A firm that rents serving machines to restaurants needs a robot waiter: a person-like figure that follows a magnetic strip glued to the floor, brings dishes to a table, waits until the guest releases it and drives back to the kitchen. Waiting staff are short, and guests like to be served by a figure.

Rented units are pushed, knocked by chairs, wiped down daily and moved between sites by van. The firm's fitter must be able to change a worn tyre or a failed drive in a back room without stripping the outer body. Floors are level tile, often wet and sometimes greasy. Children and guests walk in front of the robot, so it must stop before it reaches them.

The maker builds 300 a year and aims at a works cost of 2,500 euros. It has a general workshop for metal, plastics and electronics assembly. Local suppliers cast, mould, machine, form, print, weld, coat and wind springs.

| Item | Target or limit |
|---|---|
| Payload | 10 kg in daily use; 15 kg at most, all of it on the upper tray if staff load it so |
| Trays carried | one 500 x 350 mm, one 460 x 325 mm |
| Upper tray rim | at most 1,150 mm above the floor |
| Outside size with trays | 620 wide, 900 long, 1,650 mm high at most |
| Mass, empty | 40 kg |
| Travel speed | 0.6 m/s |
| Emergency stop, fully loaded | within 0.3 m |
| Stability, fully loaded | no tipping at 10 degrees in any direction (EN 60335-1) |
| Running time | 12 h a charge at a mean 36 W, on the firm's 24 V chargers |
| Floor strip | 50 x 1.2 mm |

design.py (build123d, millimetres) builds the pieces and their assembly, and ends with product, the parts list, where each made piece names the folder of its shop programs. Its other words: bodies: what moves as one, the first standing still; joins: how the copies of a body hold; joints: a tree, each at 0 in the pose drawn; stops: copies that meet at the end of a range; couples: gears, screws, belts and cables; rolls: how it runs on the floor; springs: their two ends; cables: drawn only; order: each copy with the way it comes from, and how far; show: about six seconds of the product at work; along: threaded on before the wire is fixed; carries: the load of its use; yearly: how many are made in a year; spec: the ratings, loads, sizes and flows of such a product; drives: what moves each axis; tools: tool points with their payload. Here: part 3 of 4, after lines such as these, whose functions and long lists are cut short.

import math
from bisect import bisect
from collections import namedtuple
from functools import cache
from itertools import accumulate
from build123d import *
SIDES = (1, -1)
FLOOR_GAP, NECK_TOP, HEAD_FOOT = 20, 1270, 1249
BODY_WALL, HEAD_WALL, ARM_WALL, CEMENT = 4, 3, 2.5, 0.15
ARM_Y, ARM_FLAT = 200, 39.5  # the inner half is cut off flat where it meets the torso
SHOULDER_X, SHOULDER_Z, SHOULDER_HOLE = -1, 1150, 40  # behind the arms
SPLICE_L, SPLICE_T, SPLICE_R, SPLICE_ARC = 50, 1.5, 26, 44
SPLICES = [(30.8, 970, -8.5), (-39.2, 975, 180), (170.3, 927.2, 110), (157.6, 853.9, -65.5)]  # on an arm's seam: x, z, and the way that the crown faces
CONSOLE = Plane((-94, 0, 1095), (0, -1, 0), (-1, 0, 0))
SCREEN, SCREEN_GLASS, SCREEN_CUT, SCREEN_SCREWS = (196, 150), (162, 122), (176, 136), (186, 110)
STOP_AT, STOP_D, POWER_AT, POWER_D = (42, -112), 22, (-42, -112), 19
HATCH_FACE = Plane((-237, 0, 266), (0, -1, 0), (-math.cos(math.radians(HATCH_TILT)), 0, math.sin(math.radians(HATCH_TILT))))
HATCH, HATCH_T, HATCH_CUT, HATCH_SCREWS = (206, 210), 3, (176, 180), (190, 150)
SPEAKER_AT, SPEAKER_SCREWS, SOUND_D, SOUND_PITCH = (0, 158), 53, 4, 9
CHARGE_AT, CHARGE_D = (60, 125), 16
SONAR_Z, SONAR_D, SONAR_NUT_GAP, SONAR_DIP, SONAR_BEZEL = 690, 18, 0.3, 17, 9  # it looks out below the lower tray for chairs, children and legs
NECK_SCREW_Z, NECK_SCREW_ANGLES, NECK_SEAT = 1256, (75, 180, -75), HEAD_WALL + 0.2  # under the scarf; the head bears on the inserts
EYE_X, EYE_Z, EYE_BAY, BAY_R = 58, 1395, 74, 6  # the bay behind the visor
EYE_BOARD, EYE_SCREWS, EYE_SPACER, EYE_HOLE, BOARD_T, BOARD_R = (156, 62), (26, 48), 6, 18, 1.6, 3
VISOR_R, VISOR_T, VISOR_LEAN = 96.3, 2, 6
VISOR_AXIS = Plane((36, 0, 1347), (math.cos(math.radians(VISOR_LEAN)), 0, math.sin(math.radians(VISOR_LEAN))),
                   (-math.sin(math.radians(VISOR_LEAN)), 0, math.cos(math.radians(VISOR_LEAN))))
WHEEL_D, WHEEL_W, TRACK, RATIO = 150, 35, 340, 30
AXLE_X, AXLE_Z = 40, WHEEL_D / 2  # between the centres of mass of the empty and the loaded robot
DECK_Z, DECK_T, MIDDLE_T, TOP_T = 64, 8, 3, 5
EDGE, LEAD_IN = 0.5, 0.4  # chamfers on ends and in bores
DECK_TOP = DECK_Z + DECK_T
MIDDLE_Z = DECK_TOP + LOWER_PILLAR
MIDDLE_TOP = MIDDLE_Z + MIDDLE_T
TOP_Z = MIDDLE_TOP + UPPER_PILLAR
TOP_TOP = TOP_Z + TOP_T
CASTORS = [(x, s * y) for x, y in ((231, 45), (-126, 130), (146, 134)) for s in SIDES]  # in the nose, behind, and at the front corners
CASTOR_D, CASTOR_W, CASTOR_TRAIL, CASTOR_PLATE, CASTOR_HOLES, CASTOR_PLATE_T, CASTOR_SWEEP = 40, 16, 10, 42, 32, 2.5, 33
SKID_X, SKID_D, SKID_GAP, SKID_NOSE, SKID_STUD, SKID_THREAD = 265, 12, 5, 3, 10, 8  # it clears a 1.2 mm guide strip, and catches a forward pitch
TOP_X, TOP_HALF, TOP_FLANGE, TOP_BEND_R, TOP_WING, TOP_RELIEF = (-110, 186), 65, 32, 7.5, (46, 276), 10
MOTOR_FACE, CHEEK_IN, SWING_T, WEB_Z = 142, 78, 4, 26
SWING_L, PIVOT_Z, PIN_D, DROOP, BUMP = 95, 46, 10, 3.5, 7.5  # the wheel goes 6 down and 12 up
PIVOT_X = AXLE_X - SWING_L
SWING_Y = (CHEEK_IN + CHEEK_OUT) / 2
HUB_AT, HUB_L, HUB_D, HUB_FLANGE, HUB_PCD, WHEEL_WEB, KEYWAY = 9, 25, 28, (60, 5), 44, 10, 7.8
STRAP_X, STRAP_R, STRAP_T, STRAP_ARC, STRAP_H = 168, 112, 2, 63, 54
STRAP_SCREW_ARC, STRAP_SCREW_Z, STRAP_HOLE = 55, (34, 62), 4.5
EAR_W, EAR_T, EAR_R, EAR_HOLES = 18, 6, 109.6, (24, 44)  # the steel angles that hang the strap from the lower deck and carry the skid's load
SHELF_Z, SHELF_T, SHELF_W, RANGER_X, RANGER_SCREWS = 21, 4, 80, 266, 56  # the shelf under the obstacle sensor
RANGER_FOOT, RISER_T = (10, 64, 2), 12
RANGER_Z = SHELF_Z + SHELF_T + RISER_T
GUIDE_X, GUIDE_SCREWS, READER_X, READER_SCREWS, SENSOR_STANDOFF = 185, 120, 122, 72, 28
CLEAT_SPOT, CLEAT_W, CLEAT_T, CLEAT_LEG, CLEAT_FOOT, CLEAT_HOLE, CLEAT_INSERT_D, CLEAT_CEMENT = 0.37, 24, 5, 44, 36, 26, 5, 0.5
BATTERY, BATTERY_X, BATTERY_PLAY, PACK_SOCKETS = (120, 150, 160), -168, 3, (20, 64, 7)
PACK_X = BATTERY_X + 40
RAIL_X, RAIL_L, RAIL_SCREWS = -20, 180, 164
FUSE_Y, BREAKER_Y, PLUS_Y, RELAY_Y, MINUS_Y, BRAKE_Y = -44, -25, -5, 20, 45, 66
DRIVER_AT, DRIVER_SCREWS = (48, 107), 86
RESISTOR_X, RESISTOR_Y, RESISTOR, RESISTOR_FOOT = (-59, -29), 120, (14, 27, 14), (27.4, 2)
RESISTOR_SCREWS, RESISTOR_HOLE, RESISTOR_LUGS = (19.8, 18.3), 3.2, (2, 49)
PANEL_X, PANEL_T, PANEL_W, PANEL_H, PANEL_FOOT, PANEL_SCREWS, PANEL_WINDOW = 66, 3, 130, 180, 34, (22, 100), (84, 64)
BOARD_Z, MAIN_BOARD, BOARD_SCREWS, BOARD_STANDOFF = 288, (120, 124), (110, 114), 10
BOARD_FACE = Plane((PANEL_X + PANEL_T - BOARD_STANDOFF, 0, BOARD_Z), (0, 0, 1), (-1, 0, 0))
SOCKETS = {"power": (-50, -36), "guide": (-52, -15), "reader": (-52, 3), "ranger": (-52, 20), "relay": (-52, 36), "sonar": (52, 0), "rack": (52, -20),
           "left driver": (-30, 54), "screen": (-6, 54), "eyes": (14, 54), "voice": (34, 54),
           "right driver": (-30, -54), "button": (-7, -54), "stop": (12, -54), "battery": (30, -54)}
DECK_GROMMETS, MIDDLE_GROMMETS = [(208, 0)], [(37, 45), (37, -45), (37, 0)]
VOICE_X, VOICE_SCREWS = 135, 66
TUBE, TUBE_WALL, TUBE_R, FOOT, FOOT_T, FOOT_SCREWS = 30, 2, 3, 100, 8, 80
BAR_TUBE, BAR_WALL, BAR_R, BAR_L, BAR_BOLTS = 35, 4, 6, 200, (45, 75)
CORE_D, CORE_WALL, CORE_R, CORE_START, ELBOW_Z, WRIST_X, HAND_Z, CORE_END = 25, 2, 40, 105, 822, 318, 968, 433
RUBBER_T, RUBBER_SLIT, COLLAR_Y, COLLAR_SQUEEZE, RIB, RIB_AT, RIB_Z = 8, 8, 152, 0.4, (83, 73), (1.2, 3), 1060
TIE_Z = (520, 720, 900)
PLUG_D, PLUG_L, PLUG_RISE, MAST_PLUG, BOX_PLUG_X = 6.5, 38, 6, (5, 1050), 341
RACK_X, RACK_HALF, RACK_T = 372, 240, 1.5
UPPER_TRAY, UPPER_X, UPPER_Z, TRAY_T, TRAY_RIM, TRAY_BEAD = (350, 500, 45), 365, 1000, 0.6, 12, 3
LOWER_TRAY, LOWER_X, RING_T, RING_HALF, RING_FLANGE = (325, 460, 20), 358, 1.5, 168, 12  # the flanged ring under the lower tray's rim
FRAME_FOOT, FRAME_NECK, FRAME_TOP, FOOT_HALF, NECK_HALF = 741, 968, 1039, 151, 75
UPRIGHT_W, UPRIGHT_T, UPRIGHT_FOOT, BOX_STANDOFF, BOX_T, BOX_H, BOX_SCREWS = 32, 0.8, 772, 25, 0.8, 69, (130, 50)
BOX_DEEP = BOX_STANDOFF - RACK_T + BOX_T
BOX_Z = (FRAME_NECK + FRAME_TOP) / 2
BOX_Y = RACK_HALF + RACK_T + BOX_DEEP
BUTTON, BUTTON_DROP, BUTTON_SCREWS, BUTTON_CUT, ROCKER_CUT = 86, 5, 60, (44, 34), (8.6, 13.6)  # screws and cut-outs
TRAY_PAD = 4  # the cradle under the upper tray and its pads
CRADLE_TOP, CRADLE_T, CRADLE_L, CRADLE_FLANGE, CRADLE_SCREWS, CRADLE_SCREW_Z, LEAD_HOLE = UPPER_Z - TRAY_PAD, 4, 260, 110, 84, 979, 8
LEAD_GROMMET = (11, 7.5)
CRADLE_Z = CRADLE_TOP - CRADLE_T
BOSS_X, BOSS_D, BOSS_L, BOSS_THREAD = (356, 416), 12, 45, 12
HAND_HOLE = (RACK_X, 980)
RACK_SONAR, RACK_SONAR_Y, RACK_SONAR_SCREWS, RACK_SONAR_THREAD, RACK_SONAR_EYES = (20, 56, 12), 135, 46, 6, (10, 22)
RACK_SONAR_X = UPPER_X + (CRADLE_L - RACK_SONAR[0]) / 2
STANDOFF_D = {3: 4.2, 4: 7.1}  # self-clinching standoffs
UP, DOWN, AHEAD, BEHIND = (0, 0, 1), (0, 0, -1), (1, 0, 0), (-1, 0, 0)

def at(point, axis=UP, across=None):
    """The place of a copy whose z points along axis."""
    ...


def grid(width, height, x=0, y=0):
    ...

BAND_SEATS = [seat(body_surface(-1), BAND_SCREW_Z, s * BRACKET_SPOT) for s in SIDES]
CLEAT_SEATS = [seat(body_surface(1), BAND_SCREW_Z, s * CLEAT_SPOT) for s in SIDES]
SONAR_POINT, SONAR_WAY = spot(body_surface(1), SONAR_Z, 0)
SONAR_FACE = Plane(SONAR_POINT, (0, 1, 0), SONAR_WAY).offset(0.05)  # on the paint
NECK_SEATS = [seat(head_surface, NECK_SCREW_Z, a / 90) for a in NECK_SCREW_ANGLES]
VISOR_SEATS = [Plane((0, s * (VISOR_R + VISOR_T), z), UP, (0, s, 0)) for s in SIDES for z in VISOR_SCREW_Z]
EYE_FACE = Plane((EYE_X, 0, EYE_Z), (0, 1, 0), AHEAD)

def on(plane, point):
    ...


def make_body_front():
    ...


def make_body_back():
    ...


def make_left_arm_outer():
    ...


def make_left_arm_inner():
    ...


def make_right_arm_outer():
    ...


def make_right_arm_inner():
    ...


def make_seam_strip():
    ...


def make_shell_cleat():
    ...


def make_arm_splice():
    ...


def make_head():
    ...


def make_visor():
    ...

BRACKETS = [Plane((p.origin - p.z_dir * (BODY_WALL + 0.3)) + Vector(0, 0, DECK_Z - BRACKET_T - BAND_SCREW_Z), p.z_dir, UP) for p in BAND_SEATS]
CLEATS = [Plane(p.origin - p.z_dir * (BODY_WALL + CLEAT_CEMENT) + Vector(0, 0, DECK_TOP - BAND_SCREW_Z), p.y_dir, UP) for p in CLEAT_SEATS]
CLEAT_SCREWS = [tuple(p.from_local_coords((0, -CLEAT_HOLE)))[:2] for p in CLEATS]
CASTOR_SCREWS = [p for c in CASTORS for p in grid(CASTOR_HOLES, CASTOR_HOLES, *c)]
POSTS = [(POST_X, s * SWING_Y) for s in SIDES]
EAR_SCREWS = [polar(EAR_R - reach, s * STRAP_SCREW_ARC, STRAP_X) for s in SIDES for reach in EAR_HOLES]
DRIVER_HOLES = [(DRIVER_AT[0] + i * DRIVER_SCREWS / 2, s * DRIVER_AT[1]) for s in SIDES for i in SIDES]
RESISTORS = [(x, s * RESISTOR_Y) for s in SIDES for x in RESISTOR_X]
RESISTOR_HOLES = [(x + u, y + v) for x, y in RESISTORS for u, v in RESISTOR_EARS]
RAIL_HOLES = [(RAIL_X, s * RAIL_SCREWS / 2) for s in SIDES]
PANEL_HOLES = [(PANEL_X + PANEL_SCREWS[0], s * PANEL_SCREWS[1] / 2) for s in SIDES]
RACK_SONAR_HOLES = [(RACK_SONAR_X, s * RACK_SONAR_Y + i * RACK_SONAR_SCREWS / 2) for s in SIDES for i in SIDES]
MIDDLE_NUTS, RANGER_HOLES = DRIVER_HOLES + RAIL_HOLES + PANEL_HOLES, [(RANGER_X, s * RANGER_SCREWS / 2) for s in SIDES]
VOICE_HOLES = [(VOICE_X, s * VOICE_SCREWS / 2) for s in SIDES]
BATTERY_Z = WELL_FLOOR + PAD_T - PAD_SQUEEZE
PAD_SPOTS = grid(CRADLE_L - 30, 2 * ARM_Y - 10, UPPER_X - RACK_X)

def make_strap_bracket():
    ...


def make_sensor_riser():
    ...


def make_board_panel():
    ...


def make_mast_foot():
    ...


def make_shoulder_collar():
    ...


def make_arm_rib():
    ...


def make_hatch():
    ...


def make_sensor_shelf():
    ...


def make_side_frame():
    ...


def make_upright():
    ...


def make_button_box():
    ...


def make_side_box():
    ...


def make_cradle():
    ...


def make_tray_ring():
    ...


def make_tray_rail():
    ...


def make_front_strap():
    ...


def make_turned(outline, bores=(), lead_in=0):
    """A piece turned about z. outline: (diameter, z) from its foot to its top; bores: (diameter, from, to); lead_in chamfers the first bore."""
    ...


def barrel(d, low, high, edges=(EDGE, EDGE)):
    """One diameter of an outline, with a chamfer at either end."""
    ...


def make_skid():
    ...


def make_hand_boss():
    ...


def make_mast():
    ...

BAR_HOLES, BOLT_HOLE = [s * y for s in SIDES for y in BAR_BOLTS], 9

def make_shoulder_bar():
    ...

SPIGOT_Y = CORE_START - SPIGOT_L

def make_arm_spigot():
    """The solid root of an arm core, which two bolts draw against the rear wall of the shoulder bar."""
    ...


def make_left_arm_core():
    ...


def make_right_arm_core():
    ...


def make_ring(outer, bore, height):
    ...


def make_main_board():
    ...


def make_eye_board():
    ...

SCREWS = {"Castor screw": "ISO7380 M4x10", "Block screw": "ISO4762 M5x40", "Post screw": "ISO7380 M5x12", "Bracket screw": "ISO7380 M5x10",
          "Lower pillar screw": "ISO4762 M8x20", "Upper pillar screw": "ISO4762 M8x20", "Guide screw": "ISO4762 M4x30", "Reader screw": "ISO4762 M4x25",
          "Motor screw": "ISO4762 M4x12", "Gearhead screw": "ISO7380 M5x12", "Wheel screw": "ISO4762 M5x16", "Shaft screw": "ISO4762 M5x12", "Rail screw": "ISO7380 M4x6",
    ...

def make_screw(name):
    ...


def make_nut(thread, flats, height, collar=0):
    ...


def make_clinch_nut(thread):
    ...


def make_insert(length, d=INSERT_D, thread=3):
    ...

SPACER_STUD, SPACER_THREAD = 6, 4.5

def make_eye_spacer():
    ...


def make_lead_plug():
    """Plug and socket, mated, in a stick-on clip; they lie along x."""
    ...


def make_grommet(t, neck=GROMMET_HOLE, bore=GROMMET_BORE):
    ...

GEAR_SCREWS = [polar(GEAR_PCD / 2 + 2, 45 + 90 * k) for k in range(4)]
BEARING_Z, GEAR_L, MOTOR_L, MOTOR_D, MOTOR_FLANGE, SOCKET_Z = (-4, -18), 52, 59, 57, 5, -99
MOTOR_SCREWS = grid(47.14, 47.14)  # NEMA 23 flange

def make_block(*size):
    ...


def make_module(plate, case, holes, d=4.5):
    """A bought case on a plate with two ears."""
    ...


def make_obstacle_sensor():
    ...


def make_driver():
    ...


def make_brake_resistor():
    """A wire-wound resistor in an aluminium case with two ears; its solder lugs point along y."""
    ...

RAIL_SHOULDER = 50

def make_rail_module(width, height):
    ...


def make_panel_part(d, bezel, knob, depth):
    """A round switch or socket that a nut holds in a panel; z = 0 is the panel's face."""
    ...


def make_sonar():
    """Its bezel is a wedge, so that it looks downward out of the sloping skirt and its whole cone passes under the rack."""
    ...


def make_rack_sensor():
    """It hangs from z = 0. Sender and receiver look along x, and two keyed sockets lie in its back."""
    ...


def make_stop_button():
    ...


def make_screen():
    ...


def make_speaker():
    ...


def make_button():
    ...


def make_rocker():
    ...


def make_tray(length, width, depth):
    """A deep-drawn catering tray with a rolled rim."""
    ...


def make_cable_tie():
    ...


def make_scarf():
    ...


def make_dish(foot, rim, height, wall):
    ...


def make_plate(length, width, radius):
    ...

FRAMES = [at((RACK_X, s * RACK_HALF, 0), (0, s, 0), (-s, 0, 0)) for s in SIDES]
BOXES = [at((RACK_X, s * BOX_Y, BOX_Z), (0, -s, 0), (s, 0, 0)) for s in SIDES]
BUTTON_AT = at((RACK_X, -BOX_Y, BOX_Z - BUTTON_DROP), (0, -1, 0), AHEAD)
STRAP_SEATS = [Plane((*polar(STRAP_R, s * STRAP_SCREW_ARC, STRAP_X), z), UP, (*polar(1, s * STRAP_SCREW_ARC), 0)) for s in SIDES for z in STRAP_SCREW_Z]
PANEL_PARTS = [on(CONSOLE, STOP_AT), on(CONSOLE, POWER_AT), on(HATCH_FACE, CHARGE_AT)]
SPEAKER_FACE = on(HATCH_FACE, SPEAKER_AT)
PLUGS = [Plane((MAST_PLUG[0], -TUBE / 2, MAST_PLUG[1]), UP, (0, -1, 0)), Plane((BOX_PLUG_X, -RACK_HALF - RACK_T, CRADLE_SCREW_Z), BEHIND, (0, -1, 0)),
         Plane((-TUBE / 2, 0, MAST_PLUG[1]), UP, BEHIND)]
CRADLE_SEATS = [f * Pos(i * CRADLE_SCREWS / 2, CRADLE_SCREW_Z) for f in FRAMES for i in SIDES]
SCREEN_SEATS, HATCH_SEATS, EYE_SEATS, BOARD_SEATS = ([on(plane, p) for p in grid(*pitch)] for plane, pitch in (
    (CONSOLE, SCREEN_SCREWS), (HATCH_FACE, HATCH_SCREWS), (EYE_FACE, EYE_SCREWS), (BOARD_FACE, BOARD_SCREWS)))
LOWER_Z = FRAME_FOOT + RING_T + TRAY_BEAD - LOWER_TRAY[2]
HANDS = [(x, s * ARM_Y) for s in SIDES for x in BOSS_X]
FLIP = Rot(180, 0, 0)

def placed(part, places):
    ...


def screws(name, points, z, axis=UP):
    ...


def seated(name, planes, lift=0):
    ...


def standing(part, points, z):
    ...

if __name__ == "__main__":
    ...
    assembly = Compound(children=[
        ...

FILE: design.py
        Pos(RAIL_X, BREAKER_Y, MIDDLE_TOP) * make_rail_module(18, 76),  # Breaker-1
        *standing(make_rail_module(20, 54), [(RAIL_X, PLUS_Y), (RAIL_X, MINUS_Y)], MIDDLE_TOP),  # Terminal block
        Pos(RAIL_X, RELAY_Y, MIDDLE_TOP) * make_rail_module(27, 80),  # Drive relay-1
        *standing(make_rail_module(16, 66), [(RAIL_X, s * BRAKE_Y) for s in SIDES], MIDDLE_TOP),  # Brake relay
        *standing(make_driver(), [(DRIVER_AT[0], s * DRIVER_AT[1]) for s in SIDES], MIDDLE_TOP),  # Motor driver
        *screws("Driver screw", DRIVER_HOLES, MIDDLE_TOP + 3),  # Driver screw
        *placed(make_clinch_nut(3), [at((*p, MIDDLE_Z), DOWN) for p in RESISTOR_HOLES]),  # Resistor nut
        *standing(make_brake_resistor(), RESISTORS, MIDDLE_TOP),  # Brake resistor
        *screws("Resistor screw", RESISTOR_HOLES, MIDDLE_TOP + RESISTOR_FOOT[1]),  # Resistor screw
        Pos(PANEL_X, 0, MIDDLE_TOP) * make_board_panel(),  # Board panel-1
        *screws("Panel screw", PANEL_HOLES, MIDDLE_TOP + PANEL_T),  # Panel screw
        *placed(make_ring(STANDOFF_D[3], 3, BOARD_STANDOFF), [p.offset(-BOARD_STANDOFF).location for p in BOARD_SEATS]),  # Standoff
        BOARD_FACE.location * make_main_board(),  # Main board-1
        *seated("Board screw", BOARD_SEATS, BOARD_T),  # Board screw
        Pos(VOICE_X, 0, TOP_TOP) * make_module((44, 78, 3), (44, 54, 18), [(0, s * VOICE_SCREWS / 2) for s in SIDES]),  # Voice module-1
        *screws("Voice screw", VOICE_HOLES, TOP_TOP + 3),  # Voice screw
        Pos(0, 0, TOP_TOP) * make_mast_foot(),  # Mast foot-1
        Pos(0, 0, TOP_TOP + FOOT_T) * make_mast(),  # Mast-1
        at((0, -BAR_L / 2, SHOULDER_Z), (0, 1, 0), AHEAD) * make_shoulder_bar(),  # Shoulder bar-1
        *screws("Mast screw", grid(FOOT_SCREWS, FOOT_SCREWS), TOP_Z, DOWN),  # Mast screw
        *placed(make_cable_tie(), [Pos(0, 0, z) for z in TIE_Z]),  # Cable tie
        Pos(0, 0, 0) * make_body_front(),  # Body front-1
        Pos(0, 0, 0) * make_body_back(),  # Body back-1
        *placed(make_seam_strip(), [Rot(0, 0, a) for a in (0, 180)]),  # Seam strip
        *placed(make_shell_cleat(), [p.location for p in CLEATS]),  # Shell cleat
        *standing(make_insert(CLEAT_T, CLEAT_INSERT_D, 4), CLEAT_SCREWS, DECK_TOP + CLEAT_T),  # Cleat insert
        *screws("Cleat screw", CLEAT_SCREWS, DECK_Z, DOWN),  # Cleat screw
        SONAR_FACE.location * make_sonar(),  # Ultrasonic sensor-1
        SONAR_FACE.offset(-BODY_WALL - SONAR_NUT_GAP).location * FLIP * make_nut(SONAR_D, 22, 3),  # Sensor nut-1
        *placed(make_insert(BODY_WALL), [p.location for p in SCREEN_SEATS + HATCH_SEATS]),  # Body insert
        *placed(make_insert(BODY_WALL + 1), [p.offset(-NECK_SEAT).location for p in NECK_SEATS]),  # Neck insert
        *seated("Band screw", BAND_SEATS),  # Band screw
        PANEL_PARTS[0].location * make_stop_button(),  # Stop button-1
        PANEL_PARTS[1].location * make_panel_part(POWER_D, 22, barrel(15, 2, 3, (0, 0.5)), 36),  # Power switch-1
        PANEL_PARTS[2].location * make_panel_part(CHARGE_D, 19, barrel(15, 2, 8, (0, 0.5)), 18),  # Charge socket-1
        PANEL_PARTS[0].offset(-BODY_WALL).location * FLIP * make_nut(STOP_D, 26, 3),  # Stop nut-1
        PANEL_PARTS[1].offset(-BODY_WALL).location * FLIP * make_nut(POWER_D, 22, 3),  # Power nut-1
        PANEL_PARTS[2].offset(-BODY_WALL).location * FLIP * make_nut(CHARGE_D, 19, 3),  # Socket nut-1
        SPEAKER_FACE.offset(-BODY_WALL).location * FLIP * make_speaker(),  # Loudspeaker-1
        *seated("Speaker screw", [on(SPEAKER_FACE, p) for p in grid(SPEAKER_SCREWS, SPEAKER_SCREWS)]),  # Speaker screw
        CONSOLE.location * make_screen(),  # Screen-1
        CONSOLE.offset(4.75).location * make_block(*SCREEN_GLASS, 1.5),  # Screen glass-1
        *seated("Screen screw", SCREEN_SEATS, 6),  # Screen screw
        HATCH_FACE.location * make_hatch(),  # Hatch-1
        *seated("Hatch screw", HATCH_SEATS, HATCH_T),  # Hatch screw
        Pos(0, 0, 0) * make_left_arm_core(),  # Left arm core-1
        Pos(0, 0, 0) * make_right_arm_core(),  # Right arm core-1
        *placed(make_arm_spigot(), [at((SHOULDER_X, s * SPIGOT_Y, SHOULDER_Z), (0, s, 0), AHEAD) for s in SIDES]),  # Arm spigot
        *standing(make_hand_boss(), HANDS, CRADLE_Z - BOSS_L),  # Hand boss
        *placed(make_shoulder_collar(), [at((SHOULDER_X, s * COLLAR_Y, SHOULDER_Z), (0, s, 0), AHEAD) for s in SIDES]),  # Shoulder collar
        *placed(make_arm_rib(), [at((SHOULDER_X, s * ARM_Y, RIB_Z + RUBBER_T * (s < 0)), (0, 0, s), AHEAD) for s in SIDES]),  # Arm rib
        Pos(0, ARM_Y, 0) * make_left_arm_outer(),  # Left arm outer-1
        Pos(0, ARM_Y, 0) * make_left_arm_inner(),  # Left arm inner-1
        Pos(0, -ARM_Y, 0) * make_right_arm_outer(),  # Right arm outer-1
        Pos(0, -ARM_Y, 0) * make_right_arm_inner(),  # Right arm inner-1
        *placed(make_arm_splice(), [Pos(x, s * ARM_Y, z) * Rot(0, -a, 0) * Pos(-SPLICE_R, 0, 0) for s in SIDES for x, z, a in SPLICES]),  # Arm splice
        *placed(make_screw("Shoulder bolt"), [at((-BAR_TUBE / 2, y, SHOULDER_Z), BEHIND) for y in BAR_HOLES]),  # Shoulder bolt
        Pos(0, 0, 0) * make_head(),  # Head-1
        *seated("Neck screw", NECK_SEATS),  # Neck screw
        *placed(make_insert(HEAD_WALL), [p.location for p in EYE_SEATS] + [p.offset(-VISOR_T - 0.1).location for p in VISOR_SEATS]),  # Head insert

        *placed(make_eye_spacer(), [p.location for p in EYE_SEATS]),  # Eye spacer
        EYE_FACE.offset(EYE_SPACER).location * make_eye_board(),  # Eye board-1
        *seated("Eye screw", EYE_SEATS, EYE_SPACER + BOARD_T),  # Eye screw
        VISOR_AXIS.location * make_visor(),  # Visor-1
        *seated("Visor screw", VISOR_SEATS),  # Visor screw
        Pos(0, 0, 0) * make_scarf(),  # Scarf-1
        Pos(RACK_X, 0, CRADLE_Z) * make_cradle(),  # Cradle-1
        *screws("Hand bolt", HANDS, CRADLE_TOP),  # Hand bolt
        *placed(make_clinch_nut(4), [p * Pos(0, 0, -CRADLE_T) * FLIP for p in CRADLE_SEATS]),  # Cradle nut
        *placed(make_turned([(16.8, -TRAY_PAD), (20, 0)]), [Pos(RACK_X + x, y, CRADLE_TOP) * FLIP for x, y in PAD_SPOTS]),  # Tray pad
        *standing(make_rack_sensor(), [(RACK_SONAR_X, s * RACK_SONAR_Y) for s in SIDES], CRADLE_Z),  # Rack sensor
        *screws("Rack sensor screw", RACK_SONAR_HOLES, CRADLE_TOP),  # Rack sensor screw
        *placed(make_side_frame(), FRAMES),  # Side frame
        *placed(make_upright(), [at((RACK_X, s * BOX_Y, UPRIGHT_FOOT), (0, -s, 0), (s, 0, 0)) for s in SIDES]),  # Upright
        Pos(LOWER_X, 0, FRAME_FOOT) * make_tray_ring(),  # Tray ring-1
        *placed(make_tray_rail(), [Pos(UPPER_X, 0, FRAME_TOP) * Rot(0, 0, a) for a in (0, 180)]),  # Tray rail
        *placed(make_screw("Cradle screw"), [p * Pos(0, 0, RACK_T) for p in CRADLE_SEATS]),  # Cradle screw
        FRAMES[1] * Pos(0, CRADLE_SCREW_Z, -CRADLE_T) * make_grommet(CRADLE_T + RACK_T, *LEAD_GROMMET),  # Lead grommet-1
        *placed(make_lead_plug(), [p.location for p in PLUGS]),  # Lead plug
        BOXES[0] * make_side_box(),  # Side box-1
        BOXES[1] * make_button_box(),  # Button box-1
        *placed(make_ring(STANDOFF_D[3], 3, BOX_STANDOFF), [f * Pos(*p) for f in FRAMES for p in grid(*BOX_SCREWS, 0, BOX_Z)]),  # Box spacer
        *placed(make_screw("Box screw"), [b * Pos(*p, 0) * FLIP for b in BOXES for p in grid(*BOX_SCREWS)]),  # Box screw
        BUTTON_AT * make_button(),  # Return button-1
        BUTTON_AT * Pos(0, 6, 10) * make_turned(barrel(30, 0, 1, (0, 0))),  # Button lens-1
        *placed(make_screw("Button screw"), [BUTTON_AT * Pos(i * BUTTON_SCREWS / 2, 0, -BOX_T) * FLIP for i in SIDES]),  # Button screw
        at((RACK_X + NECK_HALF, BOX_DEEP / 2 - BOX_Y, BOX_Z), AHEAD, (0, 1, 0)) * make_rocker(),  # Button switch-1
        Pos(UPPER_X, 0, UPPER_Z) * make_tray(*UPPER_TRAY),  # Upper tray-1
        Pos(LOWER_X, 0, LOWER_Z) * make_tray(*LOWER_TRAY),  # Lower tray-1
        Pos(STRAP_X, 0, FLOOR_GAP) * make_front_strap(),  # Front strap-1
        Pos(STRAP_X, 0, SHELF_Z) * make_sensor_shelf(),  # Sensor shelf-1
        Pos(RANGER_X, 0, SHELF_Z + SHELF_T) * make_sensor_riser(),  # Sensor riser-1
        Pos(RANGER_X, 0, RANGER_Z) * make_obstacle_sensor(),  # Obstacle sensor-1
        *screws("Ranger screw", RANGER_HOLES, RANGER_Z + RANGER_FOOT[2]),  # Ranger screw
        at((SKID_X, 0, SHELF_Z + SHELF_T), DOWN) * make_turned(barrel(5, 0, SKID_STUD, (0, EDGE))),  # Skid stud-1
        Pos(SKID_X, 0, SKID_GAP) * make_skid(),  # Skid-1
        *placed(make_strap_bracket(), [Pos(STRAP_X, 0, DECK_TOP) * Rot(0, 0, s * STRAP_SCREW_ARC) * Pos(EAR_R, 0) for s in SIDES]),  # Strap bracket
        *screws("Strap bracket screw", EAR_SCREWS, DECK_TOP + EAR_T),  # Strap bracket screw
        *seated("Strap screw", STRAP_SEATS),  # Strap screw
        Pos(350, 85, UPPER_Z + TRAY_T) * make_plate(240, 240, 14),  # Square plate-1
        Pos(385, -135, UPPER_Z + TRAY_T) * make_plate(215, 130, 62),  # Oval plate-1
        Pos(342, 28, LOWER_Z + TRAY_T) * make_dish(108, 138, 48, 1),  # Bowl-1
        Pos(342, 28, LOWER_Z + TRAY_T + 1) * make_dish(98, 118, 116, 7),  # Clay pot-1
    ])

# ---------------------------------------------------------------- product
WHITE, BLACK, POLISHED, ZINC = "#f6f3ee paint", "black plastic", "polished stainless steel", "zinc steel"
STEEL, STAINLESS, BAR, RUBBER = "mild steel S235", "stainless steel 304", "free-cutting steel 11SMnPb30", "rubber EPDM"
ALUMINIUM, ALUMINIUM_BAR = "aluminium 5052-H32", "aluminium 6061-T6"
MADE = {(STEEL, "dark grey paint"): ["Left swing bracket", "Right swing bracket", "Battery tray", "Counterweight", "Battery seat", "Strap bracket", "Mast foot", "Mast",
                                     "Shoulder bar", "Left arm core", "Right arm core", "Arm spigot", "Hand boss"],
        (ALUMINIUM, "dark grey paint"): ["Lower deck"],
        (STEEL, ZINC): ["Shell bracket"], (STEEL, WHITE): ["Front strap", "Sensor shelf"], (BAR, ZINC): ["Spring post", "Pivot pin", "Hub"],
        (STAINLESS, POLISHED): ["Side frame", "Upright", "Tray ring", "Tray rail", "Button box", "Side box"],
        (ALUMINIUM, "aluminium"): ["Cradle", "Middle deck", "Top deck", "Board panel"], (ALUMINIUM_BAR, "aluminium"): ["Pivot block", "Lower pillar", "Upper pillar"],
        ("ABS", WHITE): ["Body front", "Body back", "Left arm outer", "Left arm inner", "Right arm outer", "Right arm inner"],
        ("ABS", "white plastic"): ["Seam strip", "Arm splice", "Shell cleat"],
        ("PA6", WHITE): ["Head"], ("ABS", BLACK): ["Hatch"], (RUBBER, "black rubber"): ["Shoulder collar", "Arm rib"],
        ("acrylic", "#0c0a0c plastic"): ["Visor"],
        ("phosphor bronze", "bronze"): ["Bush"], ("acetal (POM)", BLACK): ["Skid", "Sensor riser"],
        ("spring steel", "blackened steel"): ["Spring"], ("foam", "black rubber"): ["Battery pad"],
        ("FR4", "green plastic"): ["Main board"], ("FR4", BLACK): ["Eye board"]}
MOTOR, GEARBOX = "brushless motor 24 V 60 W 3000 rpm with Hall sensors", "planetary gearbox 30:1"
CASTOR, DRIVE_WHEEL = "swivel plate castor 40 mm, 10 trail, polyurethane, 35 kg", "drive wheel 150 x 35, rubber on aluminium"
TOUCH_SCREEN, RETURN_BUTTON = "touch screen 8 inch, serial, 12 V 4 W", "touch-free release button 86 x 86, 12 V 0.5 W"


def bought(name, material, finish, grams=None, **more):
    return {"bought": name, "material": material, "finish": finish, **({"grams": grams} if grams else {}), **more}


def thread(d, pitch, start, length, male=False):
    return {"male": male, "d": d, "pitch": pitch, "from": list(start), "to": [*start[:2], start[2] + length]}


def panel_part(name, finish, grams, d):
    return bought(name, "PA6", finish, grams, threads=[thread(d, 1, (0, 0, 0), -14, True)])


def panel_nut(d):
    return bought(f"panel nut M{d}x1", "brass C360", "nickel", threads=[thread(d, 1, (0, 0, 0), 3)])


PIECES = {name: {"folder": name.lower().replace(" ", "_"), "material": material, "finish": finish} for (material, finish), names in MADE.items() for name in names}
PIECES |= {name: {"bought": size} for name, size in SCREWS.items()}
PIECES["Visor screw"]["finish"], PIECES["Strap screw"]["finish"] = "blackened steel", ZINC
PIECES |= {
    "Post nut": {"bought": "ISO7040 M6"}, "Pin clip": {"bought": "DIN6799 8"},
    "Standoff": {"bought": "STANDOFF M3x10"}, "Tray pad": {"bought": "FOOT 20x4"}, "Resistor nut": {"bought": "CLINCH M3"},
    "Bracket nut": {"bought": "CLINCH M5"}, "Deck nut": {"bought": "CLINCH M4"}, "Cradle nut": {"bought": "CLINCH M4"}, "Skid stud": {"bought": "STUD M5x10"},
    "Sensor spacer": {"bought": "STANDOFF M4x28"}, "Box spacer": {"bought": "STANDOFF M3x25"},  # the boxes' are the hardened kind, for stainless sheet
    "Body insert": {"bought": "INSERT M3x4"}, "Neck insert": {"bought": "INSERT M3x5"}, "Head insert": {"bought": "INSERT M3x3"}, "Cleat insert": {"bought": "INSERT M4x5"},
    "Lead grommet": bought("rubber grommet 7.5 x 11 for 5.5 mm sheet", "rubber", "black rubber"),
    "Lead plug": bought("round inline plug and socket, 4 poles, 1 A, in a stick-on clip", "PA6", BLACK, 5),
    "Key": bought("DIN 6885 parallel key 4x4x18", "steel C45", "steel"),
    **{name: bought("penny washer 5.3 x 20 x 2", STEEL, ZINC) for name in ("Shaft washer", "Post washer")},
    "Eye spacer": bought("nylon hexagon spacer M3, 6 long, male and female", "PA6", BLACK,
                         threads=[thread(3, 0.5, (0, 0, 0), -SPACER_STUD, True), thread(3, 0.5, (0, 0, EYE_SPACER), -SPACER_THREAD)]),
    "Cable tie": bought("cable tie 4.8 x 200", "PA6", BLACK, flexible=True),
    "Battery strap": bought("webbing lashing strap 25 mm with cam buckle and looped ends", "fabric", "black fabric", 45),
    "Bump stop": bought("rubber buffer sleeve 17 x 10 x 20", "rubber NR", "black rubber"),
    **{name: bought(f"rubber grommet 18 x 24 for {t} mm sheet", "rubber", "black rubber") for name, t in (("Deck grommet", DECK_T), ("Grommet", MIDDLE_T))},
    "Castor plate": bought(CASTOR, STEEL, ZINC, 40), "Castor fork": bought(CASTOR, STEEL, ZINC, 65), "Castor wheel": bought(CASTOR, "TPU", "grey plastic", 25),
    "Gear case": bought(GEARBOX, STEEL, "blackened steel", 480,
                        threads=[thread(5, 0.8, (*p, 0), -10) for p in GEAR_SCREWS] + [thread(4, 0.7, (*p, -GEAR_L), 8) for p in MOTOR_SCREWS]),
    "Gear output": bought(GEARBOX, "alloy steel 42CrMo4", "steel", 220, threads=[thread(5, 0.8, (0, 0, HUB_AT + HUB_L - 0.5), -14)]),
    "Output bearing": bought(GEARBOX, "bearing steel 100Cr6", "steel", 8), "Sun pinion": bought(GEARBOX, "case-hardening steel 16MnCr5", "steel", 11),
    "Motor stator": bought(MOTOR, "electrical steel M400-50A", "black paint", 520), "Motor rotor": bought(MOTOR, "steel C45", "steel", 190),
    "Wheel": bought(DRIVE_WHEEL, "aluminium A380", "aluminium", 300), "Tyre": bought(DRIVE_WHEEL, "rubber NR", "black rubber", 240),
    "Guide sensor": bought("magnetic guide sensor, 8 Hall points at 20 mm, RS-232, 12 V 1 W", "aluminium 6063-T6", "black paint", 130),
    "Tag reader": bought("RFID reader 125 kHz, serial, 12 V 1 W", "ABS", BLACK, 70),
    "Obstacle sensor": bought("scanning infrared obstacle sensor, 160 degrees, 0.05 to 3 m, two zone outputs, 12 V 2 W", "ABS", BLACK, 60),
    "Ultrasonic sensor": panel_part("ultrasonic distance sensor, 40 degrees, 0.2 to 2.5 m, with wedge bezel, 5 V 0.1 W", "white plastic", 15, SONAR_D),
    "Sensor nut": panel_nut(SONAR_D),
    "Rack sensor": bought("ultrasonic distance sensor, 60 degrees, 0.03 to 3 m, I2C, 5 V 0.1 W", "ABS", "light grey plastic", 14,
                          threads=[thread(3, 0.5, (0, i * RACK_SONAR_SCREWS / 2, 0), -RACK_SONAR_THREAD) for i in SIDES]),
    "Battery": bought("LiFePO4 battery pack 24 V 20 Ah with BMS protection, thermistor and fused charge port", "ABS", "#2a5fb0 plastic", 4800),
    "Rail": bought("DIN rail 35 x 7.5 x 180", "galvanised steel DX51D", ZINC),
    "Fuse holder": bought("clip-on rail fuse holder with fuse 15 A", "PA6 V0", "light grey plastic", 60),
    "Breaker": bought("clip-on rail circuit breaker 13 A 60 V DC", "PA6 V0", "white plastic", 110),
    "Terminal block": bought("clip-on rail distribution terminal block 32 A", "PA6 V0", "grey plastic", 45),
    "Drive relay": bought("clip-on rail relay 16 A, coil 24 V 0.9 W", "PA6 V0", "#d08a20 plastic", 90),
    "Brake relay": bought("clip-on rail relay, 2 changeover contacts 10 A, coil 24 V 0.6 W", "PA6 V0", "#d08a20 plastic", 60),
    "Brake resistor": bought("aluminium-cased wire-wound braking resistor 18 ohm, 25 W size", "aluminium 6063-T6", "aluminium", 14),
    "Motor driver": bought("brushless motor driver 24 V 8 A 120 W", "aluminium 6063-T6", "black paint", 200),
    "Voice module": bought("MP3 voice module with amplifier 12 V 5 W", "ABS", BLACK, 45),
    "Loudspeaker": bought("loudspeaker 66 mm 8 ohm 5 W", STEEL, "black paint", 120, threads=[thread(3, 0.5, (*p, 0), 4) for p in grid(SPEAKER_SCREWS, SPEAKER_SCREWS)]),
    "Stop button": panel_part("emergency stop switch 22 mm, normally closed, 24 V 5 A", "red plastic", 50, STOP_D), "Stop nut": panel_nut(STOP_D),
    "Power switch": panel_part("latching power switch 19 mm 24 V 20 A", "chrome", 30, POWER_D), "Power nut": panel_nut(POWER_D),
    "Charge socket": panel_part("charge socket GX16, 3 poles, 7 A", "chrome", 15, CHARGE_D), "Socket nut": panel_nut(CHARGE_D),
    "Screen": bought(TOUCH_SCREEN, "ABS", BLACK, 480), "Screen glass": bought(TOUCH_SCREEN, "glass", "#16305a plastic", 70),
    "Return button": bought(RETURN_BUTTON, "PC", BLACK, 80, threads=[thread(3, 0.5, (i * BUTTON_SCREWS / 2, 0, 0), 7) for i in SIDES]),
    "Button lens": bought(RETURN_BUTTON, "PC", "#6a5cff plastic", 1),
    "Button switch": bought("snap-in rocker switch 10 x 15, 12 V 3 A", "PA6", "#4a2a30 plastic", 3),
    "Upper tray": bought("catering tray 500 x 350 x 45", STAINLESS, POLISHED), "Lower tray": bought("catering tray 460 x 325 x 20", STAINLESS, POLISHED),
    "Scarf": bought("silk scarf 500 x 500, folded to a band and tied", "fabric", "#d0305c fabric", 20),
    "Square plate": bought("melamine plate 240 x 240", "melamine", "#f3ead8 plastic", 300, prop=True),
    "Oval plate": bought("melamine plate 215 x 130", "melamine", "#f3ead8 plastic", 140, prop=True),
    "Bowl": bought("steel bowl 276", STAINLESS, POLISHED, 250, prop=True), "Clay pot": bought("clay pot 236", "ceramic", "#b8623c paint", 1000, prop=True)}


def copies(name, count, first=1):
    return [f"{name}-{k}" for k in range(first, first + count)]


def put(names, way=None, travel=30, **more):
    return {"put": names.split(", ") if isinstance(names, str) else names, **({"from": [round(v, 5) for v in way], "travel": travel} if way else {}), **more}


def driven(name, planes):
    return [put(f"{name}-{k}", p.z_dir, 20) for k, p in enumerate(planes, 1)]


BODIES, JOINTS, STOPS, SPRINGS, COUPLES, DRIVES, UNITS, DRIVE_STEPS, ARM_STEPS, JOINS = {"frame": ["Lower deck-1"]}, [], [], [], [], [], [], [], [], []
for n, (hand, s) in enumerate((("left", 1), ("right", -1)), 1):
    Hand, out, axle = hand.title(), (0, s, 0), [AXLE_X, s * TRACK / 2, AXLE_Z]
    bracket, bearings, gear_screws, wheel_screws = f"{Hand} swing bracket-1", copies("Output bearing", 2, 2 * n - 1), copies("Gearhead screw", 4, 4 * n - 3), copies("Wheel screw", 4, 4 * n - 3)
    case, output, pinion, stator, rotor = (f"{name}-{n}" for name in ("Gear case", "Gear output", "Sun pinion", "Motor stator", "Motor rotor"))
    motor_screws = copies("Motor screw", 4, 4 * n - 3)
    BODIES[f"{hand} swing"] = [bracket, case, stator, f"Pivot pin-{n}", f"Pin clip-{n}", *bearings, *gear_screws, *motor_screws]
    BODIES[f"{hand} wheel"] = [output, *(f"{name}-{n}" for name in ("Key", "Hub", "Shaft washer", "Shaft screw", "Wheel", "Tyre")), *wheel_screws]
    BODIES[f"{hand} rotor"] = [rotor, pinion]
    JOINTS += [{"name": f"{hand} swing", "type": "hinge", "on": "frame", "moves": f"{hand} swing", "at": [PIVOT_X, s * SWING_Y, PIVOT_Z], "axis": [0, -1, 0],
                "range": [-DROOP, BUMP], "holds_by": "load"},  # the spring presses it down, and the floor sets its place
               {"name": f"{hand} wheel", "type": "hinge", "on": f"{hand} swing", "moves": f"{hand} wheel", "at": axle, "axis": [0, 1, 0]},
               {"name": f"{hand} rotor", "type": "hinge", "on": f"{hand} swing", "moves": f"{hand} rotor", "at": [AXLE_X, s * (MOTOR_FACE - 80), AXLE_Z], "axis": [0, 1, 0]}]
    STOPS += [{"joint": f"{hand} swing", "at": -DROOP, "between": [bracket, f"Post washer-{n}"]},
              {"joint": f"{hand} swing", "at": BUMP, "between": [bracket, f"Bump stop-{n}"]}]
    SPRINGS.append({"copy": f"Spring-{n}", "from": [f"{hand} swing", [*POSTS[n - 1], WEB_Z + SWING_T]], "to": ["frame", [*POSTS[n - 1], DECK_Z]]})
    COUPLES.append({"follows": f"{hand} rotor", "drive": f"{hand} wheel", "ratio": RATIO, "between": [pinion, output], "unit": True})
    # 0.19 N m x 30 x 0.75 at the wheel; 100 rpm is 0.79 m/s, and the controller allows 0.6. The driver brakes at 0.5 m/s2;
    # without power the brake relay closes the windings through its resistors, which give about 1 m/s2 from full speed. It parks on level floors and has no holding brake
    DRIVES.append({"joint": f"{hand} wheel", "by": [stator, rotor], "rated": 4, "peak": 8, "speed": 600, "brake": False})
    UNITS += [{"group": f"{hand} block", "steps": [put(f"Pivot block-{n}"), put(f"Bush-{2 * n - 1}", (0, 1, 0)), put(f"Bush-{2 * n}", (0, -1, 0))]},
              {"group": f"{hand} drive", "steps": [
                  put(bracket), put([case, output, pinion, *bearings], (0, -s, 0), 110), put(gear_screws, out), put([stator, rotor], (0, -s, 0)),
                  put(motor_screws, (0, -s, 0), 70), put(f"Key-{n}", UP, 6), put(f"Hub-{n}", out),
                  put(f"Shaft washer-{n}", out), put(f"Shaft screw-{n}", out), put([f"Wheel-{n}", f"Tyre-{n}"], out, 40), put(wheel_screws, out),
                  put(f"@{hand} block", BEHIND, 50), put(f"Pivot pin-{n}", out, 80), put(f"Pin clip-{n}", AHEAD, 15)]}]
    DRIVE_STEPS += [put(f"Spring-{n}", DOWN, 50), put(f"@{hand} drive", DOWN, 150), put(copies("Block screw", 4, 4 * n - 3), DOWN, 50),
                    put(f"Post washer-{n}", DOWN), put(f"Post screw-{n}", DOWN)]
    core, bosses, outer, inner = f"{Hand} arm core-1", copies("Hand boss", 2, 2 * n - 1), f"{Hand} arm outer-1", f"{Hand} arm inner-1"
    spigot, collar, rib, splices = f"Arm spigot-{n}", f"Shoulder collar-{n}", f"Arm rib-{n}", copies("Arm splice", 4, 4 * n - 3)
    UNITS += [{"group": f"{hand} arm half", "steps": [put(outer), put(splices, (0, -s, 0))]},
              {"group": f"{hand} arm", "steps": [put(core), put(spigot, (0, -s, 0)), put(bosses, UP, 50), put([collar, rib], BEHIND, 60),
                                                 put(f"@{hand} arm half", out, 60), put(inner, (0, -s, 0), 220)]}]
    ARM_STEPS.append(put(f"@{hand} arm", out, 170))
    # The sun pinion sits on the motor shaft's flat with retaining compound
    JOINS += [[f"Bush-{k}", f"Pivot block-{n}", "press"] for k in (2 * n - 1, 2 * n)] + [[f"Bump stop-{n}", f"Spring post-{n}", "press"], [pinion, rotor, "glue"], [outer, inner, "glue"]]
    JOINS += [[boss, other, how] for boss in bosses for other, how in ((core, "weld"), (outer, "glue"), (inner, "glue"))]
    JOINS += [[spigot, core, "weld"], [collar, core, "glue"], [rib, core, "glue"], *([c, half, "glue"] for c in splices for half in (outer, inner))]
    JOINS += [[f"Seam strip-{n}", half, "glue"] for half in ("Body back-1", "Body front-1")] + [[f"Shell cleat-{n}", "Body front-1", "glue"]]
    JOINS += [[c, f"Side frame-{n}", "weld"] for c in (f"Upright-{n}", f"Tray rail-{n}", "Tray ring-1")]  # TIG
for n, (x, y) in enumerate(CASTORS, 1):
    BODIES[f"castor fork {n}"], BODIES[f"castor wheel {n}"] = [f"Castor fork-{n}"], [f"Castor wheel-{n}"]
    JOINTS += [{"name": f"castor swivel {n}", "type": "hinge", "on": "frame", "moves": f"castor fork {n}", "at": [x, y, 58], "axis": [0, 0, 1]},
               {"name": f"castor wheel {n}", "type": "hinge", "on": f"castor fork {n}", "moves": f"castor wheel {n}", "at": [x - CASTOR_TRAIL, y, CASTOR_D / 2], "axis": [0, 1, 0]}]
CASTOR_NUMBERS = range(1, len(CASTORS) + 1)
RAIL_MODULES = ["Brake relay-2", "Fuse holder-1", "Breaker-1", "Terminal block-1", "Drive relay-1", "Terminal block-2", "Brake relay-1"]
JOINS += [["Mast-1", "Mast foot-1", "weld"], ["Shoulder bar-1", "Mast-1", "weld"],
          ["Sensor shelf-1", "Front strap-1", "weld"], ["Body front-1", "Body back-1", "glue"],
          *([c, "Battery tray-1", "glue"] for c in copies("Battery pad", 2)), ["Battery strap-1", "Battery tray-1", "tie"], ["Battery strap-1", "Battery-1", "tie"],
          ["Lead plug-1", "Mast-1", "glue"], ["Lead plug-2", "Side frame-2", "glue"], ["Lead plug-3", "Mast-1", "glue"],
          ["Button switch-1", "Button box-1", "snap"], ["Scarf-1", "Head-1", "tie"], ["Lower tray-1", "Tray ring-1", "rests"],
          ["Square plate-1", "Upper tray-1", "rests"], ["Oval plate-1", "Upper tray-1", "rests"], ["Bowl-1", "Lower tray-1", "rests"], ["Clay pot-1", "Bowl-1", "rests"],
          *([c, "Rail-1", "clamp"] for c in RAIL_MODULES), *([c, "Mast-1", "tie"] for c in copies("Cable tie", len(TIE_Z))),
          *([c, "Cradle-1", "glue"] for c in copies("Tray pad", 4)), *(["Upper tray-1", c, "rests"] for c in copies("Tray pad", 4))]
PRESSED = {"Lower deck-1": copies("Sensor spacer", 4), "Middle deck-1": copies("Deck nut", 8) + copies("Resistor nut", len(RESISTOR_HOLES)),
           "Top deck-1": copies("Deck nut", 2, 9), "Board panel-1": copies("Standoff", 4),
           "Cradle-1": copies("Cradle nut", 4), "Side frame-1": copies("Box spacer", 4), "Side frame-2": copies("Box spacer", 4, 5), "Sensor shelf-1": ["Skid stud-1"],
           **{f"Shell bracket-{n}": [f"Bracket nut-{n}"] for n in (1, 2)},
           "Body back-1": copies("Body insert", 8) + ["Neck insert-2"], "Body front-1": ["Neck insert-1", "Neck insert-3"], "Head-1": copies("Head insert", 8),
           **{f"Shell cleat-{n}": [f"Cleat insert-{n}"] for n in (1, 2)}}
JOINS += [[c, host, "press"] for host, parts in PRESSED.items() for c in parts]
LEFT, RIGHT = (0, 1, 0), (0, -1, 0)
ORDER = [
    *UNITS,
    {"group": "middle deck", "steps": [put("Middle deck-1"), put(PRESSED["Middle deck-1"], DOWN, 12), put(copies("Grommet", 3), UP, 8)]},
    {"group": "battery tray", "steps": [put("Battery tray-1"), put(copies("Battery pad", 2), UP, 40)]},
    {"group": "rail", "steps": [put("Rail-1"), *(put(c, LEFT, RAIL_L) for c in RAIL_MODULES)]},
    {"group": "board", "steps": [put("Board panel-1"), put(PRESSED["Board panel-1"], AHEAD, 12), put("Main board-1", BEHIND), put(copies("Board screw", 4), BEHIND)]},
    *({"group": f"cleat {n}", "steps": [put(f"Shell cleat-{n}"), put(f"Cleat insert-{n}", UP, 8)]} for n in (1, 2)),
    {"group": "body front", "steps": [put("Body front-1"), *(put(f"@cleat {n}", -p.z_dir) for n, p in enumerate(CLEAT_SEATS, 1)),
                                      put("Ultrasonic sensor-1", SONAR_WAY), put("Sensor nut-1", -SONAR_WAY)]},
    {"group": "mast", "steps": [put("Shoulder bar-1"), put("Mast-1", DOWN), put("Mast foot-1", DOWN)]},
    {"group": "top deck", "steps": [put("Top deck-1"), put(PRESSED["Top deck-1"], DOWN, 12), put("@mast", UP),
                                    put(copies("Mast screw", 4), DOWN), put("Voice module-1", UP), put(copies("Voice screw", 2), UP)]},
    {"group": "body", "steps": [put("Body back-1"), put("Stop button-1", BEHIND, 50), put("Stop nut-1", AHEAD, 50), put("Power switch-1", BEHIND, 50), put("Power nut-1", AHEAD, 50),
                                put("Charge socket-1", HATCH_FACE.z_dir), put("Socket nut-1", -HATCH_FACE.z_dir), put("Loudspeaker-1", -HATCH_FACE.z_dir),
                                put(copies("Speaker screw", 4), HATCH_FACE.z_dir), put("Seam strip-1", RIGHT), put("Seam strip-2", LEFT), put("@body front", AHEAD),
                                put(copies("Body insert", 4), BEHIND), put(copies("Body insert", 4, 5), HATCH_FACE.z_dir), *driven("Neck insert", NECK_SEATS)]},
    {"group": "head", "steps": [put("Head-1"), put(copies("Head insert", 4), AHEAD, 70), put(copies("Head insert", 2, 5), LEFT), put(copies("Head insert", 2, 7), RIGHT),
                                put(copies("Eye spacer", 4), AHEAD, 70), put("Eye board-1", AHEAD, 70), put(copies("Eye screw", 4), AHEAD, 70),
                                put("Visor-1", AHEAD, 170), *driven("Visor screw", VISOR_SEATS)]},
    {"group": "cradle", "steps": [put("Cradle-1"), put(copies("Cradle nut", 2), RIGHT), put(copies("Cradle nut", 2, 3), LEFT), put(copies("Tray pad", 4), UP),
                                  put(copies("Rack sensor", 2), DOWN), put(copies("Rack sensor screw", 4), UP)]},
    {"group": "left frame", "steps": [put("Side frame-1"), put(PRESSED["Side frame-1"], RIGHT), put("Upright-1", LEFT), put("Tray rail-1", UP)]},
    {"group": "right frame", "steps": [put("Side frame-2"), put(PRESSED["Side frame-2"], LEFT), put("Upright-2", RIGHT), put("Tray rail-2", UP)]},
    {"group": "rack", "steps": [put("Tray ring-1"), put("@left frame", LEFT), put("@right frame", RIGHT), put("@cradle", BEHIND, 320),
                                put(copies("Cradle screw", 2), LEFT), put(copies("Cradle screw", 2, 3), RIGHT), put("Lead grommet-1", RIGHT, 12)]},
    *({"group": f"bracket {n}", "steps": [put(f"Shell bracket-{n}"), put(f"Bracket nut-{n}", -p.x_dir, 8)]} for n, p in enumerate(BRACKETS, 1)),
    {"group": "button", "steps": [put("Button box-1"), put("Return button-1, Button lens-1", RIGHT), put(copies("Button screw", 2), LEFT), put("Button switch-1", AHEAD)]},
    {"group": "strap", "steps": [put("Front strap-1"), put("Sensor shelf-1", BEHIND), put("Skid stud-1", UP), put("Skid-1", DOWN),
                                 put("Sensor riser-1", UP, 50), put("Obstacle sensor-1", UP, 50), put(copies("Ranger screw", 2), UP, 50)]},
    put("Lower deck-1"), put(PRESSED["Lower deck-1"], UP), put("Deck grommet-1", UP, 12),
    *(put(f"Castor plate-{n}, Castor fork-{n}, Castor wheel-{n}", DOWN) for n in CASTOR_NUMBERS), put(copies("Castor screw", len(CASTOR_SCREWS)), DOWN, 70),
    *(put(f"@bracket {n}", DOWN) for n in (1, 2)), put(copies("Bracket screw", 4), DOWN),
    put("Counterweight-3", UP), put("Battery seat-1", UP), put("Counterweight-2", DOWN), put("Counterweight-1", DOWN), put(copies("Weight bolt", 2), DOWN, 90),
    put(copies("Strap bracket", 2), UP, 50), put(copies("Strap bracket screw", 4), UP),
    put(copies("Spring post", 2), DOWN), put(copies("Post nut", 2), UP), put(copies("Bump stop", 2), DOWN, 40),
    put(copies("Lower pillar", 4), UP), put(copies("Lower pillar screw", 4), DOWN),
    put("Guide sensor-1, Tag reader-1", DOWN), put(copies("Guide screw", 2) + copies("Reader screw", 2), DOWN, 50),
    put("@middle deck", UP), put("@rail", UP), put(copies("Rail screw", 2), UP),
    put(copies("Brake resistor", len(RESISTORS)), UP), put(copies("Resistor screw", len(RESISTOR_HOLES)), UP),
    put(copies("Motor driver", 2), UP), put(copies("Driver screw", 4), UP), put("@board", UP), put(copies("Panel screw", 2), UP),
    put(copies("Upper pillar", 4), UP), put("@top deck", UP), put(copies("Upper pillar screw", 4), UP), put(copies("Cable tie", len(TIE_Z)), in_place="tied"),
    put("Lead plug-1", RIGHT), put("Lead plug-3", BEHIND), put("@body", UP, 1200), *driven("Band screw", BAND_SEATS), put(copies("Cleat screw", 2), DOWN),
    *DRIVE_STEPS, *ARM_STEPS, put(copies("Shoulder bolt", 4), BEHIND, 130),
    put("Screen-1, Screen glass-1", BEHIND, 50), put(copies("Screen screw", 4), BEHIND), put("@head", UP, 40), *driven("Neck screw", NECK_SEATS),
    # Both leads lie pushed back in the hands while the rack goes on, and are then drawn out, the button's through the grommet
    put("@rack", AHEAD, 220), put(copies("Hand bolt", 4), UP, 70),
    put("Side box-1", LEFT), put(copies("Box screw", 4), LEFT, 40), put("Lead plug-2", RIGHT), put("@button", RIGHT), put(copies("Box screw", 4, 5), RIGHT, 40),
    put("@strap", AHEAD, 80), *driven("Strap screw", STRAP_SEATS),
    *(put(parts, path=[[0, 0, 90], [-200, 0, 0]]) for parts in ("@battery tray", copies("Weight screw", 4))),
    put("Battery-1", path=[[0, 0, 63], [-200, 0, 0]]), put("Battery strap-1", in_place="tied"), put("Hatch-1", HATCH_FACE.z_dir), put(copies("Hatch screw", 4), HATCH_FACE.z_dir),
    put("Lower tray-1", path=[[0, 0, 30], [360, 0, 0]]), put("Upper tray-1", UP, 50), put("Scarf-1", in_place="tied"),
    put("Square plate-1, Oval plate-1", UP, 50), put("Bowl-1", path=[[0, 0, 30], [360, 0, 0]]), put("Clay pot-1", path=[[0, 0, 60], [360, 0, 0]])]


def lead(d, finish, *corners, end="frame"):
    """A cable along straight runs, with bends of a little over three diameters' radius. Its last two points lie on the body named by end."""
    corners = [Vector(c) for c in corners]
    ways = [(q - p).normalized() for p, q in zip(corners, corners[1:])]
    points = [(corners[0], ways[0])]
    for corner, coming, going in zip(corners[1:], ways, ways[1:]):
        tangent = max(3.1 * d * math.tan(math.radians(coming.get_angle(going)) / 2), d)
        points += [(corner - coming * tangent, coming), (corner + going * tangent, going)]
    points.append((corners[-1], ways[-1]))
    through = [["frame" if k < len(points) - 2 else end, [round(v, 2) for v in p], [round(v, 3) for v in way]] for k, (p, way) in enumerate(points)]
    return {"d": d, "finish": finish, "through": through}


def up(point, z):
    """A terminal that faces up, and the corner above it."""
    return [point, (*point[:2], z)]


def down(point, z):
    return up(point, z)[::-1]


def socket(name, x, y=0):
    """A plug on the main board, and the corner behind it at x."""
    point = BOARD_FACE.from_local_coords((SOCKETS[name][0], SOCKETS[name][1] + y, BOARD_T + (10 if name in ("power", "stop") else 7)))
    return [point, (x, point.Y, point.Z)]


def terminal(y, way, reach=30):
    return RAIL_X + way * reach, y, MIDDLE_TOP + RAIL_SHOULDER


def pack(y):
    return PACK_X, y, BATTERY_Z + BATTERY[2] + PACK_SOCKETS[2]


def motor(side, x):
    """A loop with 180 of slack, on which the drive unit is let down to be unplugged, and the motor's socket."""
    y, z, far = side * (MOTOR_FACE + SOCKET_Z), AXLE_Z + 34, AXLE_X + math.copysign(80, x)
    return [(far, side * 46, z + 42), (far, side * 86, z + 30), (AXLE_X + x, side * 86, z + 19), *down((AXLE_X + x, y, z), z + 19)]


def plug(k, end, run):
    """One end of a plug of an arm's lead, and a corner in line with it."""
    return [PLUGS[k].from_local_coords((end * (PLUG_L / 2 + more), 0, PLUG_RISE)) for more in (0, run)]


def rack_socket(side, way):
    """A socket in the back of a rack sensor, and a corner in line with it."""
    return [(RACK_SONAR_X - RACK_SONAR[0] / 2 - run, side * RACK_SONAR_Y + way * RACK_SONAR_EYES[1] / 2, CRADLE_Z - RACK_SONAR[2] / 2) for run in (-0.5, 12)]


def driver(side, x, row):
    return DRIVER_AT[0] + x, side * (DRIVER_AT[1] + row * 20), MIDDLE_TOP + 30


def lug(side, k, end):
    """The outer (1) or inner (-1) solder lug of a braking resistor."""
    return RESISTOR_X[k], side * (RESISTOR_Y + end * (RESISTOR_LUGS[1] / 2 - 2)), MIDDLE_TOP + (RESISTOR[2] + RESISTOR_LUGS[0]) / 2


def up_the_mast(side, x, low, top):
    """Past the side of the top deck, and up the mast inside the cable ties."""
    return [(x, side * LOOM_Y, low), (x, side * LOOM_Y, TOP_Z + 50), (x, side * (TUBE / 2 + 6), TIE_Z[0] - 30), (x, side * (TUBE / 2 + 6), top)]


def behind(plane, depth, *point):
    """The back of a part in a panel, and a corner in line with it."""
    return [plane.from_local_coords((*(point or (0, 0)), -d)) for d in (depth + 18, depth)]


RED, DARK, GREY = "red plastic", "black rubber", "grey plastic"

LOOM_Y, NOSE_LEAD_X, ARM_LEAD_Y, ARM_LEAD_X = TOP_HALF + 11, DECK_GROMMETS[0][0] + 2, -ARM_Y - CORE_D / 2 - 4, SHOULDER_X + CORE_D / 2 + 3.7
ARM_LEAD = [(8, 1000), (0, ELBOW_Z + 12), (WRIST_X, HAND_Z), (RACK_X, HAND_HOLE[1] - 1)]  # x and z, on the right of either core
HEAD_LOOP = [(24, 1320), (-60, 1345), (-60, 1440), (15, 1440), (15, EYE_Z)]  # x and z of the slack on which the head is lifted to plug the eyes in
# Rails: 24 V 20 Ah from the battery, through the fuse (15 A), breaker (13 A) and power switch to the plus block. From the blocks:
#   drives  24 V, 2 x 3.5 A rated, 10 A peak in all: through the drive relay to both motor drivers, wires of 1.5 mm2
#   logic   24 V 1.2 A to the main board, whose converters give 12 V 1.5 A and 5 V 0.5 A
# Left and right motor: phases through its brake relay to its driver, Hall sensors straight to the driver; enable, direction, speed and
# pulses between driver and main board. A brake relay that has dropped takes two phases off the driver and ties each to the third
# through a braking resistor of 18 ohm (wires of 0.5 mm2, soldered to the lugs and sleeved)
# Stop button: in series with the coils of all three relays and the main board's transistor, so that it cuts both drivers and brakes
# both motors, as a reset, a trip or switching off do; the board reads it too
# Guide sensor (RS-232, 12 V), tag reader, screen, voice module (TTL serial, 12 V), obstacle sensor (two zones, 12 V), ultrasonic sensor (ping and echo, 5 V),
# both rack sensors (one I2C chain, 5 V, through the left arm), eyes (switched 12 V) and return button (contact, 12 V, through its rocker switch):
# each to its own socket on the main board. Loudspeaker: to the voice module
# Obstacle and rack sensors slow the robot 1 m ahead of the trays; they and the skirt's sensor stop it 0.6 m ahead of them, over their whole width.
# The skirt's sensor listens to 1.1 m, short of the floor's echo
# Charge socket: to the battery's charge port; the battery tells the main board, which then drops the relays. No fans
# Chassis: bonded to the minus block by a ring terminal under a rail screw
CABLES = [
    lead(3, RED, *up(pack(-24), 302), *down(terminal(FUSE_Y, -1), 302)),
    lead(3, RED, *up(terminal(FUSE_Y - 2, 1), 240), *down(terminal(BREAKER_Y + 2, 1), 240)),
    lead(3, RED, *up(terminal(BREAKER_Y, -1), 335), *up_the_mast(1, -10, 345, 925), (-40, 46, 955), *behind(PANEL_PARTS[1], 36, -4, 0)),
    lead(3, RED, *up(terminal(PLUS_Y, -1), 325), *up_the_mast(1, -4, 335, 935), (-40, 38, 950), *behind(PANEL_PARTS[1], 36, 4, 0)),
    lead(3, DARK, *up(pack(24), 302), *down(terminal(MINUS_Y - 4, -1, 35), 302)),
    lead(2, DARK, *up(terminal(MINUS_Y + 6, -1, 25), 248), *down((*RAIL_HOLES[0], MIDDLE_TOP + 3), 248)),
    lead(3, RED, *up(terminal(PLUS_Y + 2, 1), 245), *down(terminal(RELAY_Y - 4, 1), 245)),
    lead(3, RED, *up(terminal(RELAY_Y + 4, -1, 26), 270), (-40, 110, 270), *down(driver(1, -30, 1), 260)),
    lead(3, RED, *up(terminal(RELAY_Y - 4, -1, 26), 270), (-40, -110, 270), *down(driver(-1, -30, 1), 260)),
    lead(3, DARK, *up(terminal(MINUS_Y + 5, 1), 256), *down(driver(1, -12, 1), 256)),
    lead(3, DARK, *up(terminal(MINUS_Y - 5, 1), 268), *down(driver(-1, -12, 1), 268)),
    lead(2, RED, *socket("power", 24, -2.5), *down(terminal(PLUS_Y - 3, 1, 34), 232)),
    lead(2, DARK, *socket("power", 30, 2.5), (24, 0, 256), *down(terminal(MINUS_Y, 1, 34), 256)),
    lead(4, GREY, *socket("relay", 42), *down(terminal(RELAY_Y + 5, 1), 236)),
    *(cable for hand, s in (("left", 1), ("right", -1)) for cable in (
        lead(3, GREY, *up(terminal(RELAY_Y + s * 9, -1, 35), 234), (-64, s * 30 + 12, 234), *down(terminal(s * (BRAKE_Y - 4), -1, 35), 234)),
        lead(5, DARK, *up(terminal(s * (BRAKE_Y + 2), -1), 242), (-50, s * 108, 242), *down(driver(s, -25, -1), 242)),
        lead(5, DARK, *up(terminal(s * BRAKE_Y, 1), 242), (34, s * 44, 242), (34, s * 44, 151), *motor(s, -3), end=f"{hand} swing"),
        lead(2, DARK, *up(terminal(s * (BRAKE_Y + 6), -1, 37), 230), *down(lug(s, 0, -1), 230)),
        lead(2, DARK, *up(terminal(s * (BRAKE_Y + 6), -1, 25), 230), *down(lug(s, 1, -1), 230)),
        lead(2, DARK, lug(s, 0, 1), lug(s, 1, 1)),
        lead(2, DARK, *up(lug(s, 1, 1), 230), *down(terminal(s * (BRAKE_Y + 6), 1, 36), 230)),
        lead(4, GREY, *up(driver(s, -7, -1), 220), (41, s * 48, 220), (41, s * 48, 151), *motor(s, 3), end=f"{hand} swing"),
        lead(4, GREY, *socket(f"{hand} driver", 34), (34, s * 87, 258), *down(driver(s, 22, -1), 258)))),
    lead(4, GREY, *socket("guide", 36), (36, -5, 190), (36, -5, 140), (NOSE_LEAD_X, -3, 100), (NOSE_LEAD_X, -3, 35), (GUIDE_X + 11, -3, 35)),
    lead(4, GREY, *socket("reader", 33), (33, 2, 125), (85, 0, 100), (READER_X, -48, 100), (READER_X, -48, 37), (READER_X, -30, 37)),
    lead(4, GREY, *socket("ranger", 35), (41, 3, 190), (41, 3, 150), (NOSE_LEAD_X, 3, 110), (NOSE_LEAD_X, 3, RANGER_Z + 10), (RANGER_X - 9, 3, RANGER_Z + 10)),
    lead(4, GREY, *socket("sonar", 34), (34, -LOOM_Y, 340), (34, -LOOM_Y, 420), (85, 0, 630), *behind(SONAR_FACE, 24)),
    lead(5, GREY, *socket("screen", 24), *up_the_mast(1, 3, 305, 1000), (-35, 21, 1040), (-35, 21, 1080), (CONSOLE.origin.X + 32, 21, 1080)),
    lead(4, GREY, *socket("eyes", 26), *up_the_mast(1, 10, 330, 1060), (24, 16, 1110), *[(x, 0, z) for x, z in HEAD_LOOP], (EYE_X + EYE_SPACER - 6, 0, EYE_Z)),
    lead(4, GREY, *socket("voice", 34), (34, LOOM_Y, 340), (34, LOOM_Y, 415), (85, 18, 415), (85, 18, TOP_TOP + 12), (VOICE_X - 22, 18, TOP_TOP + 12)),
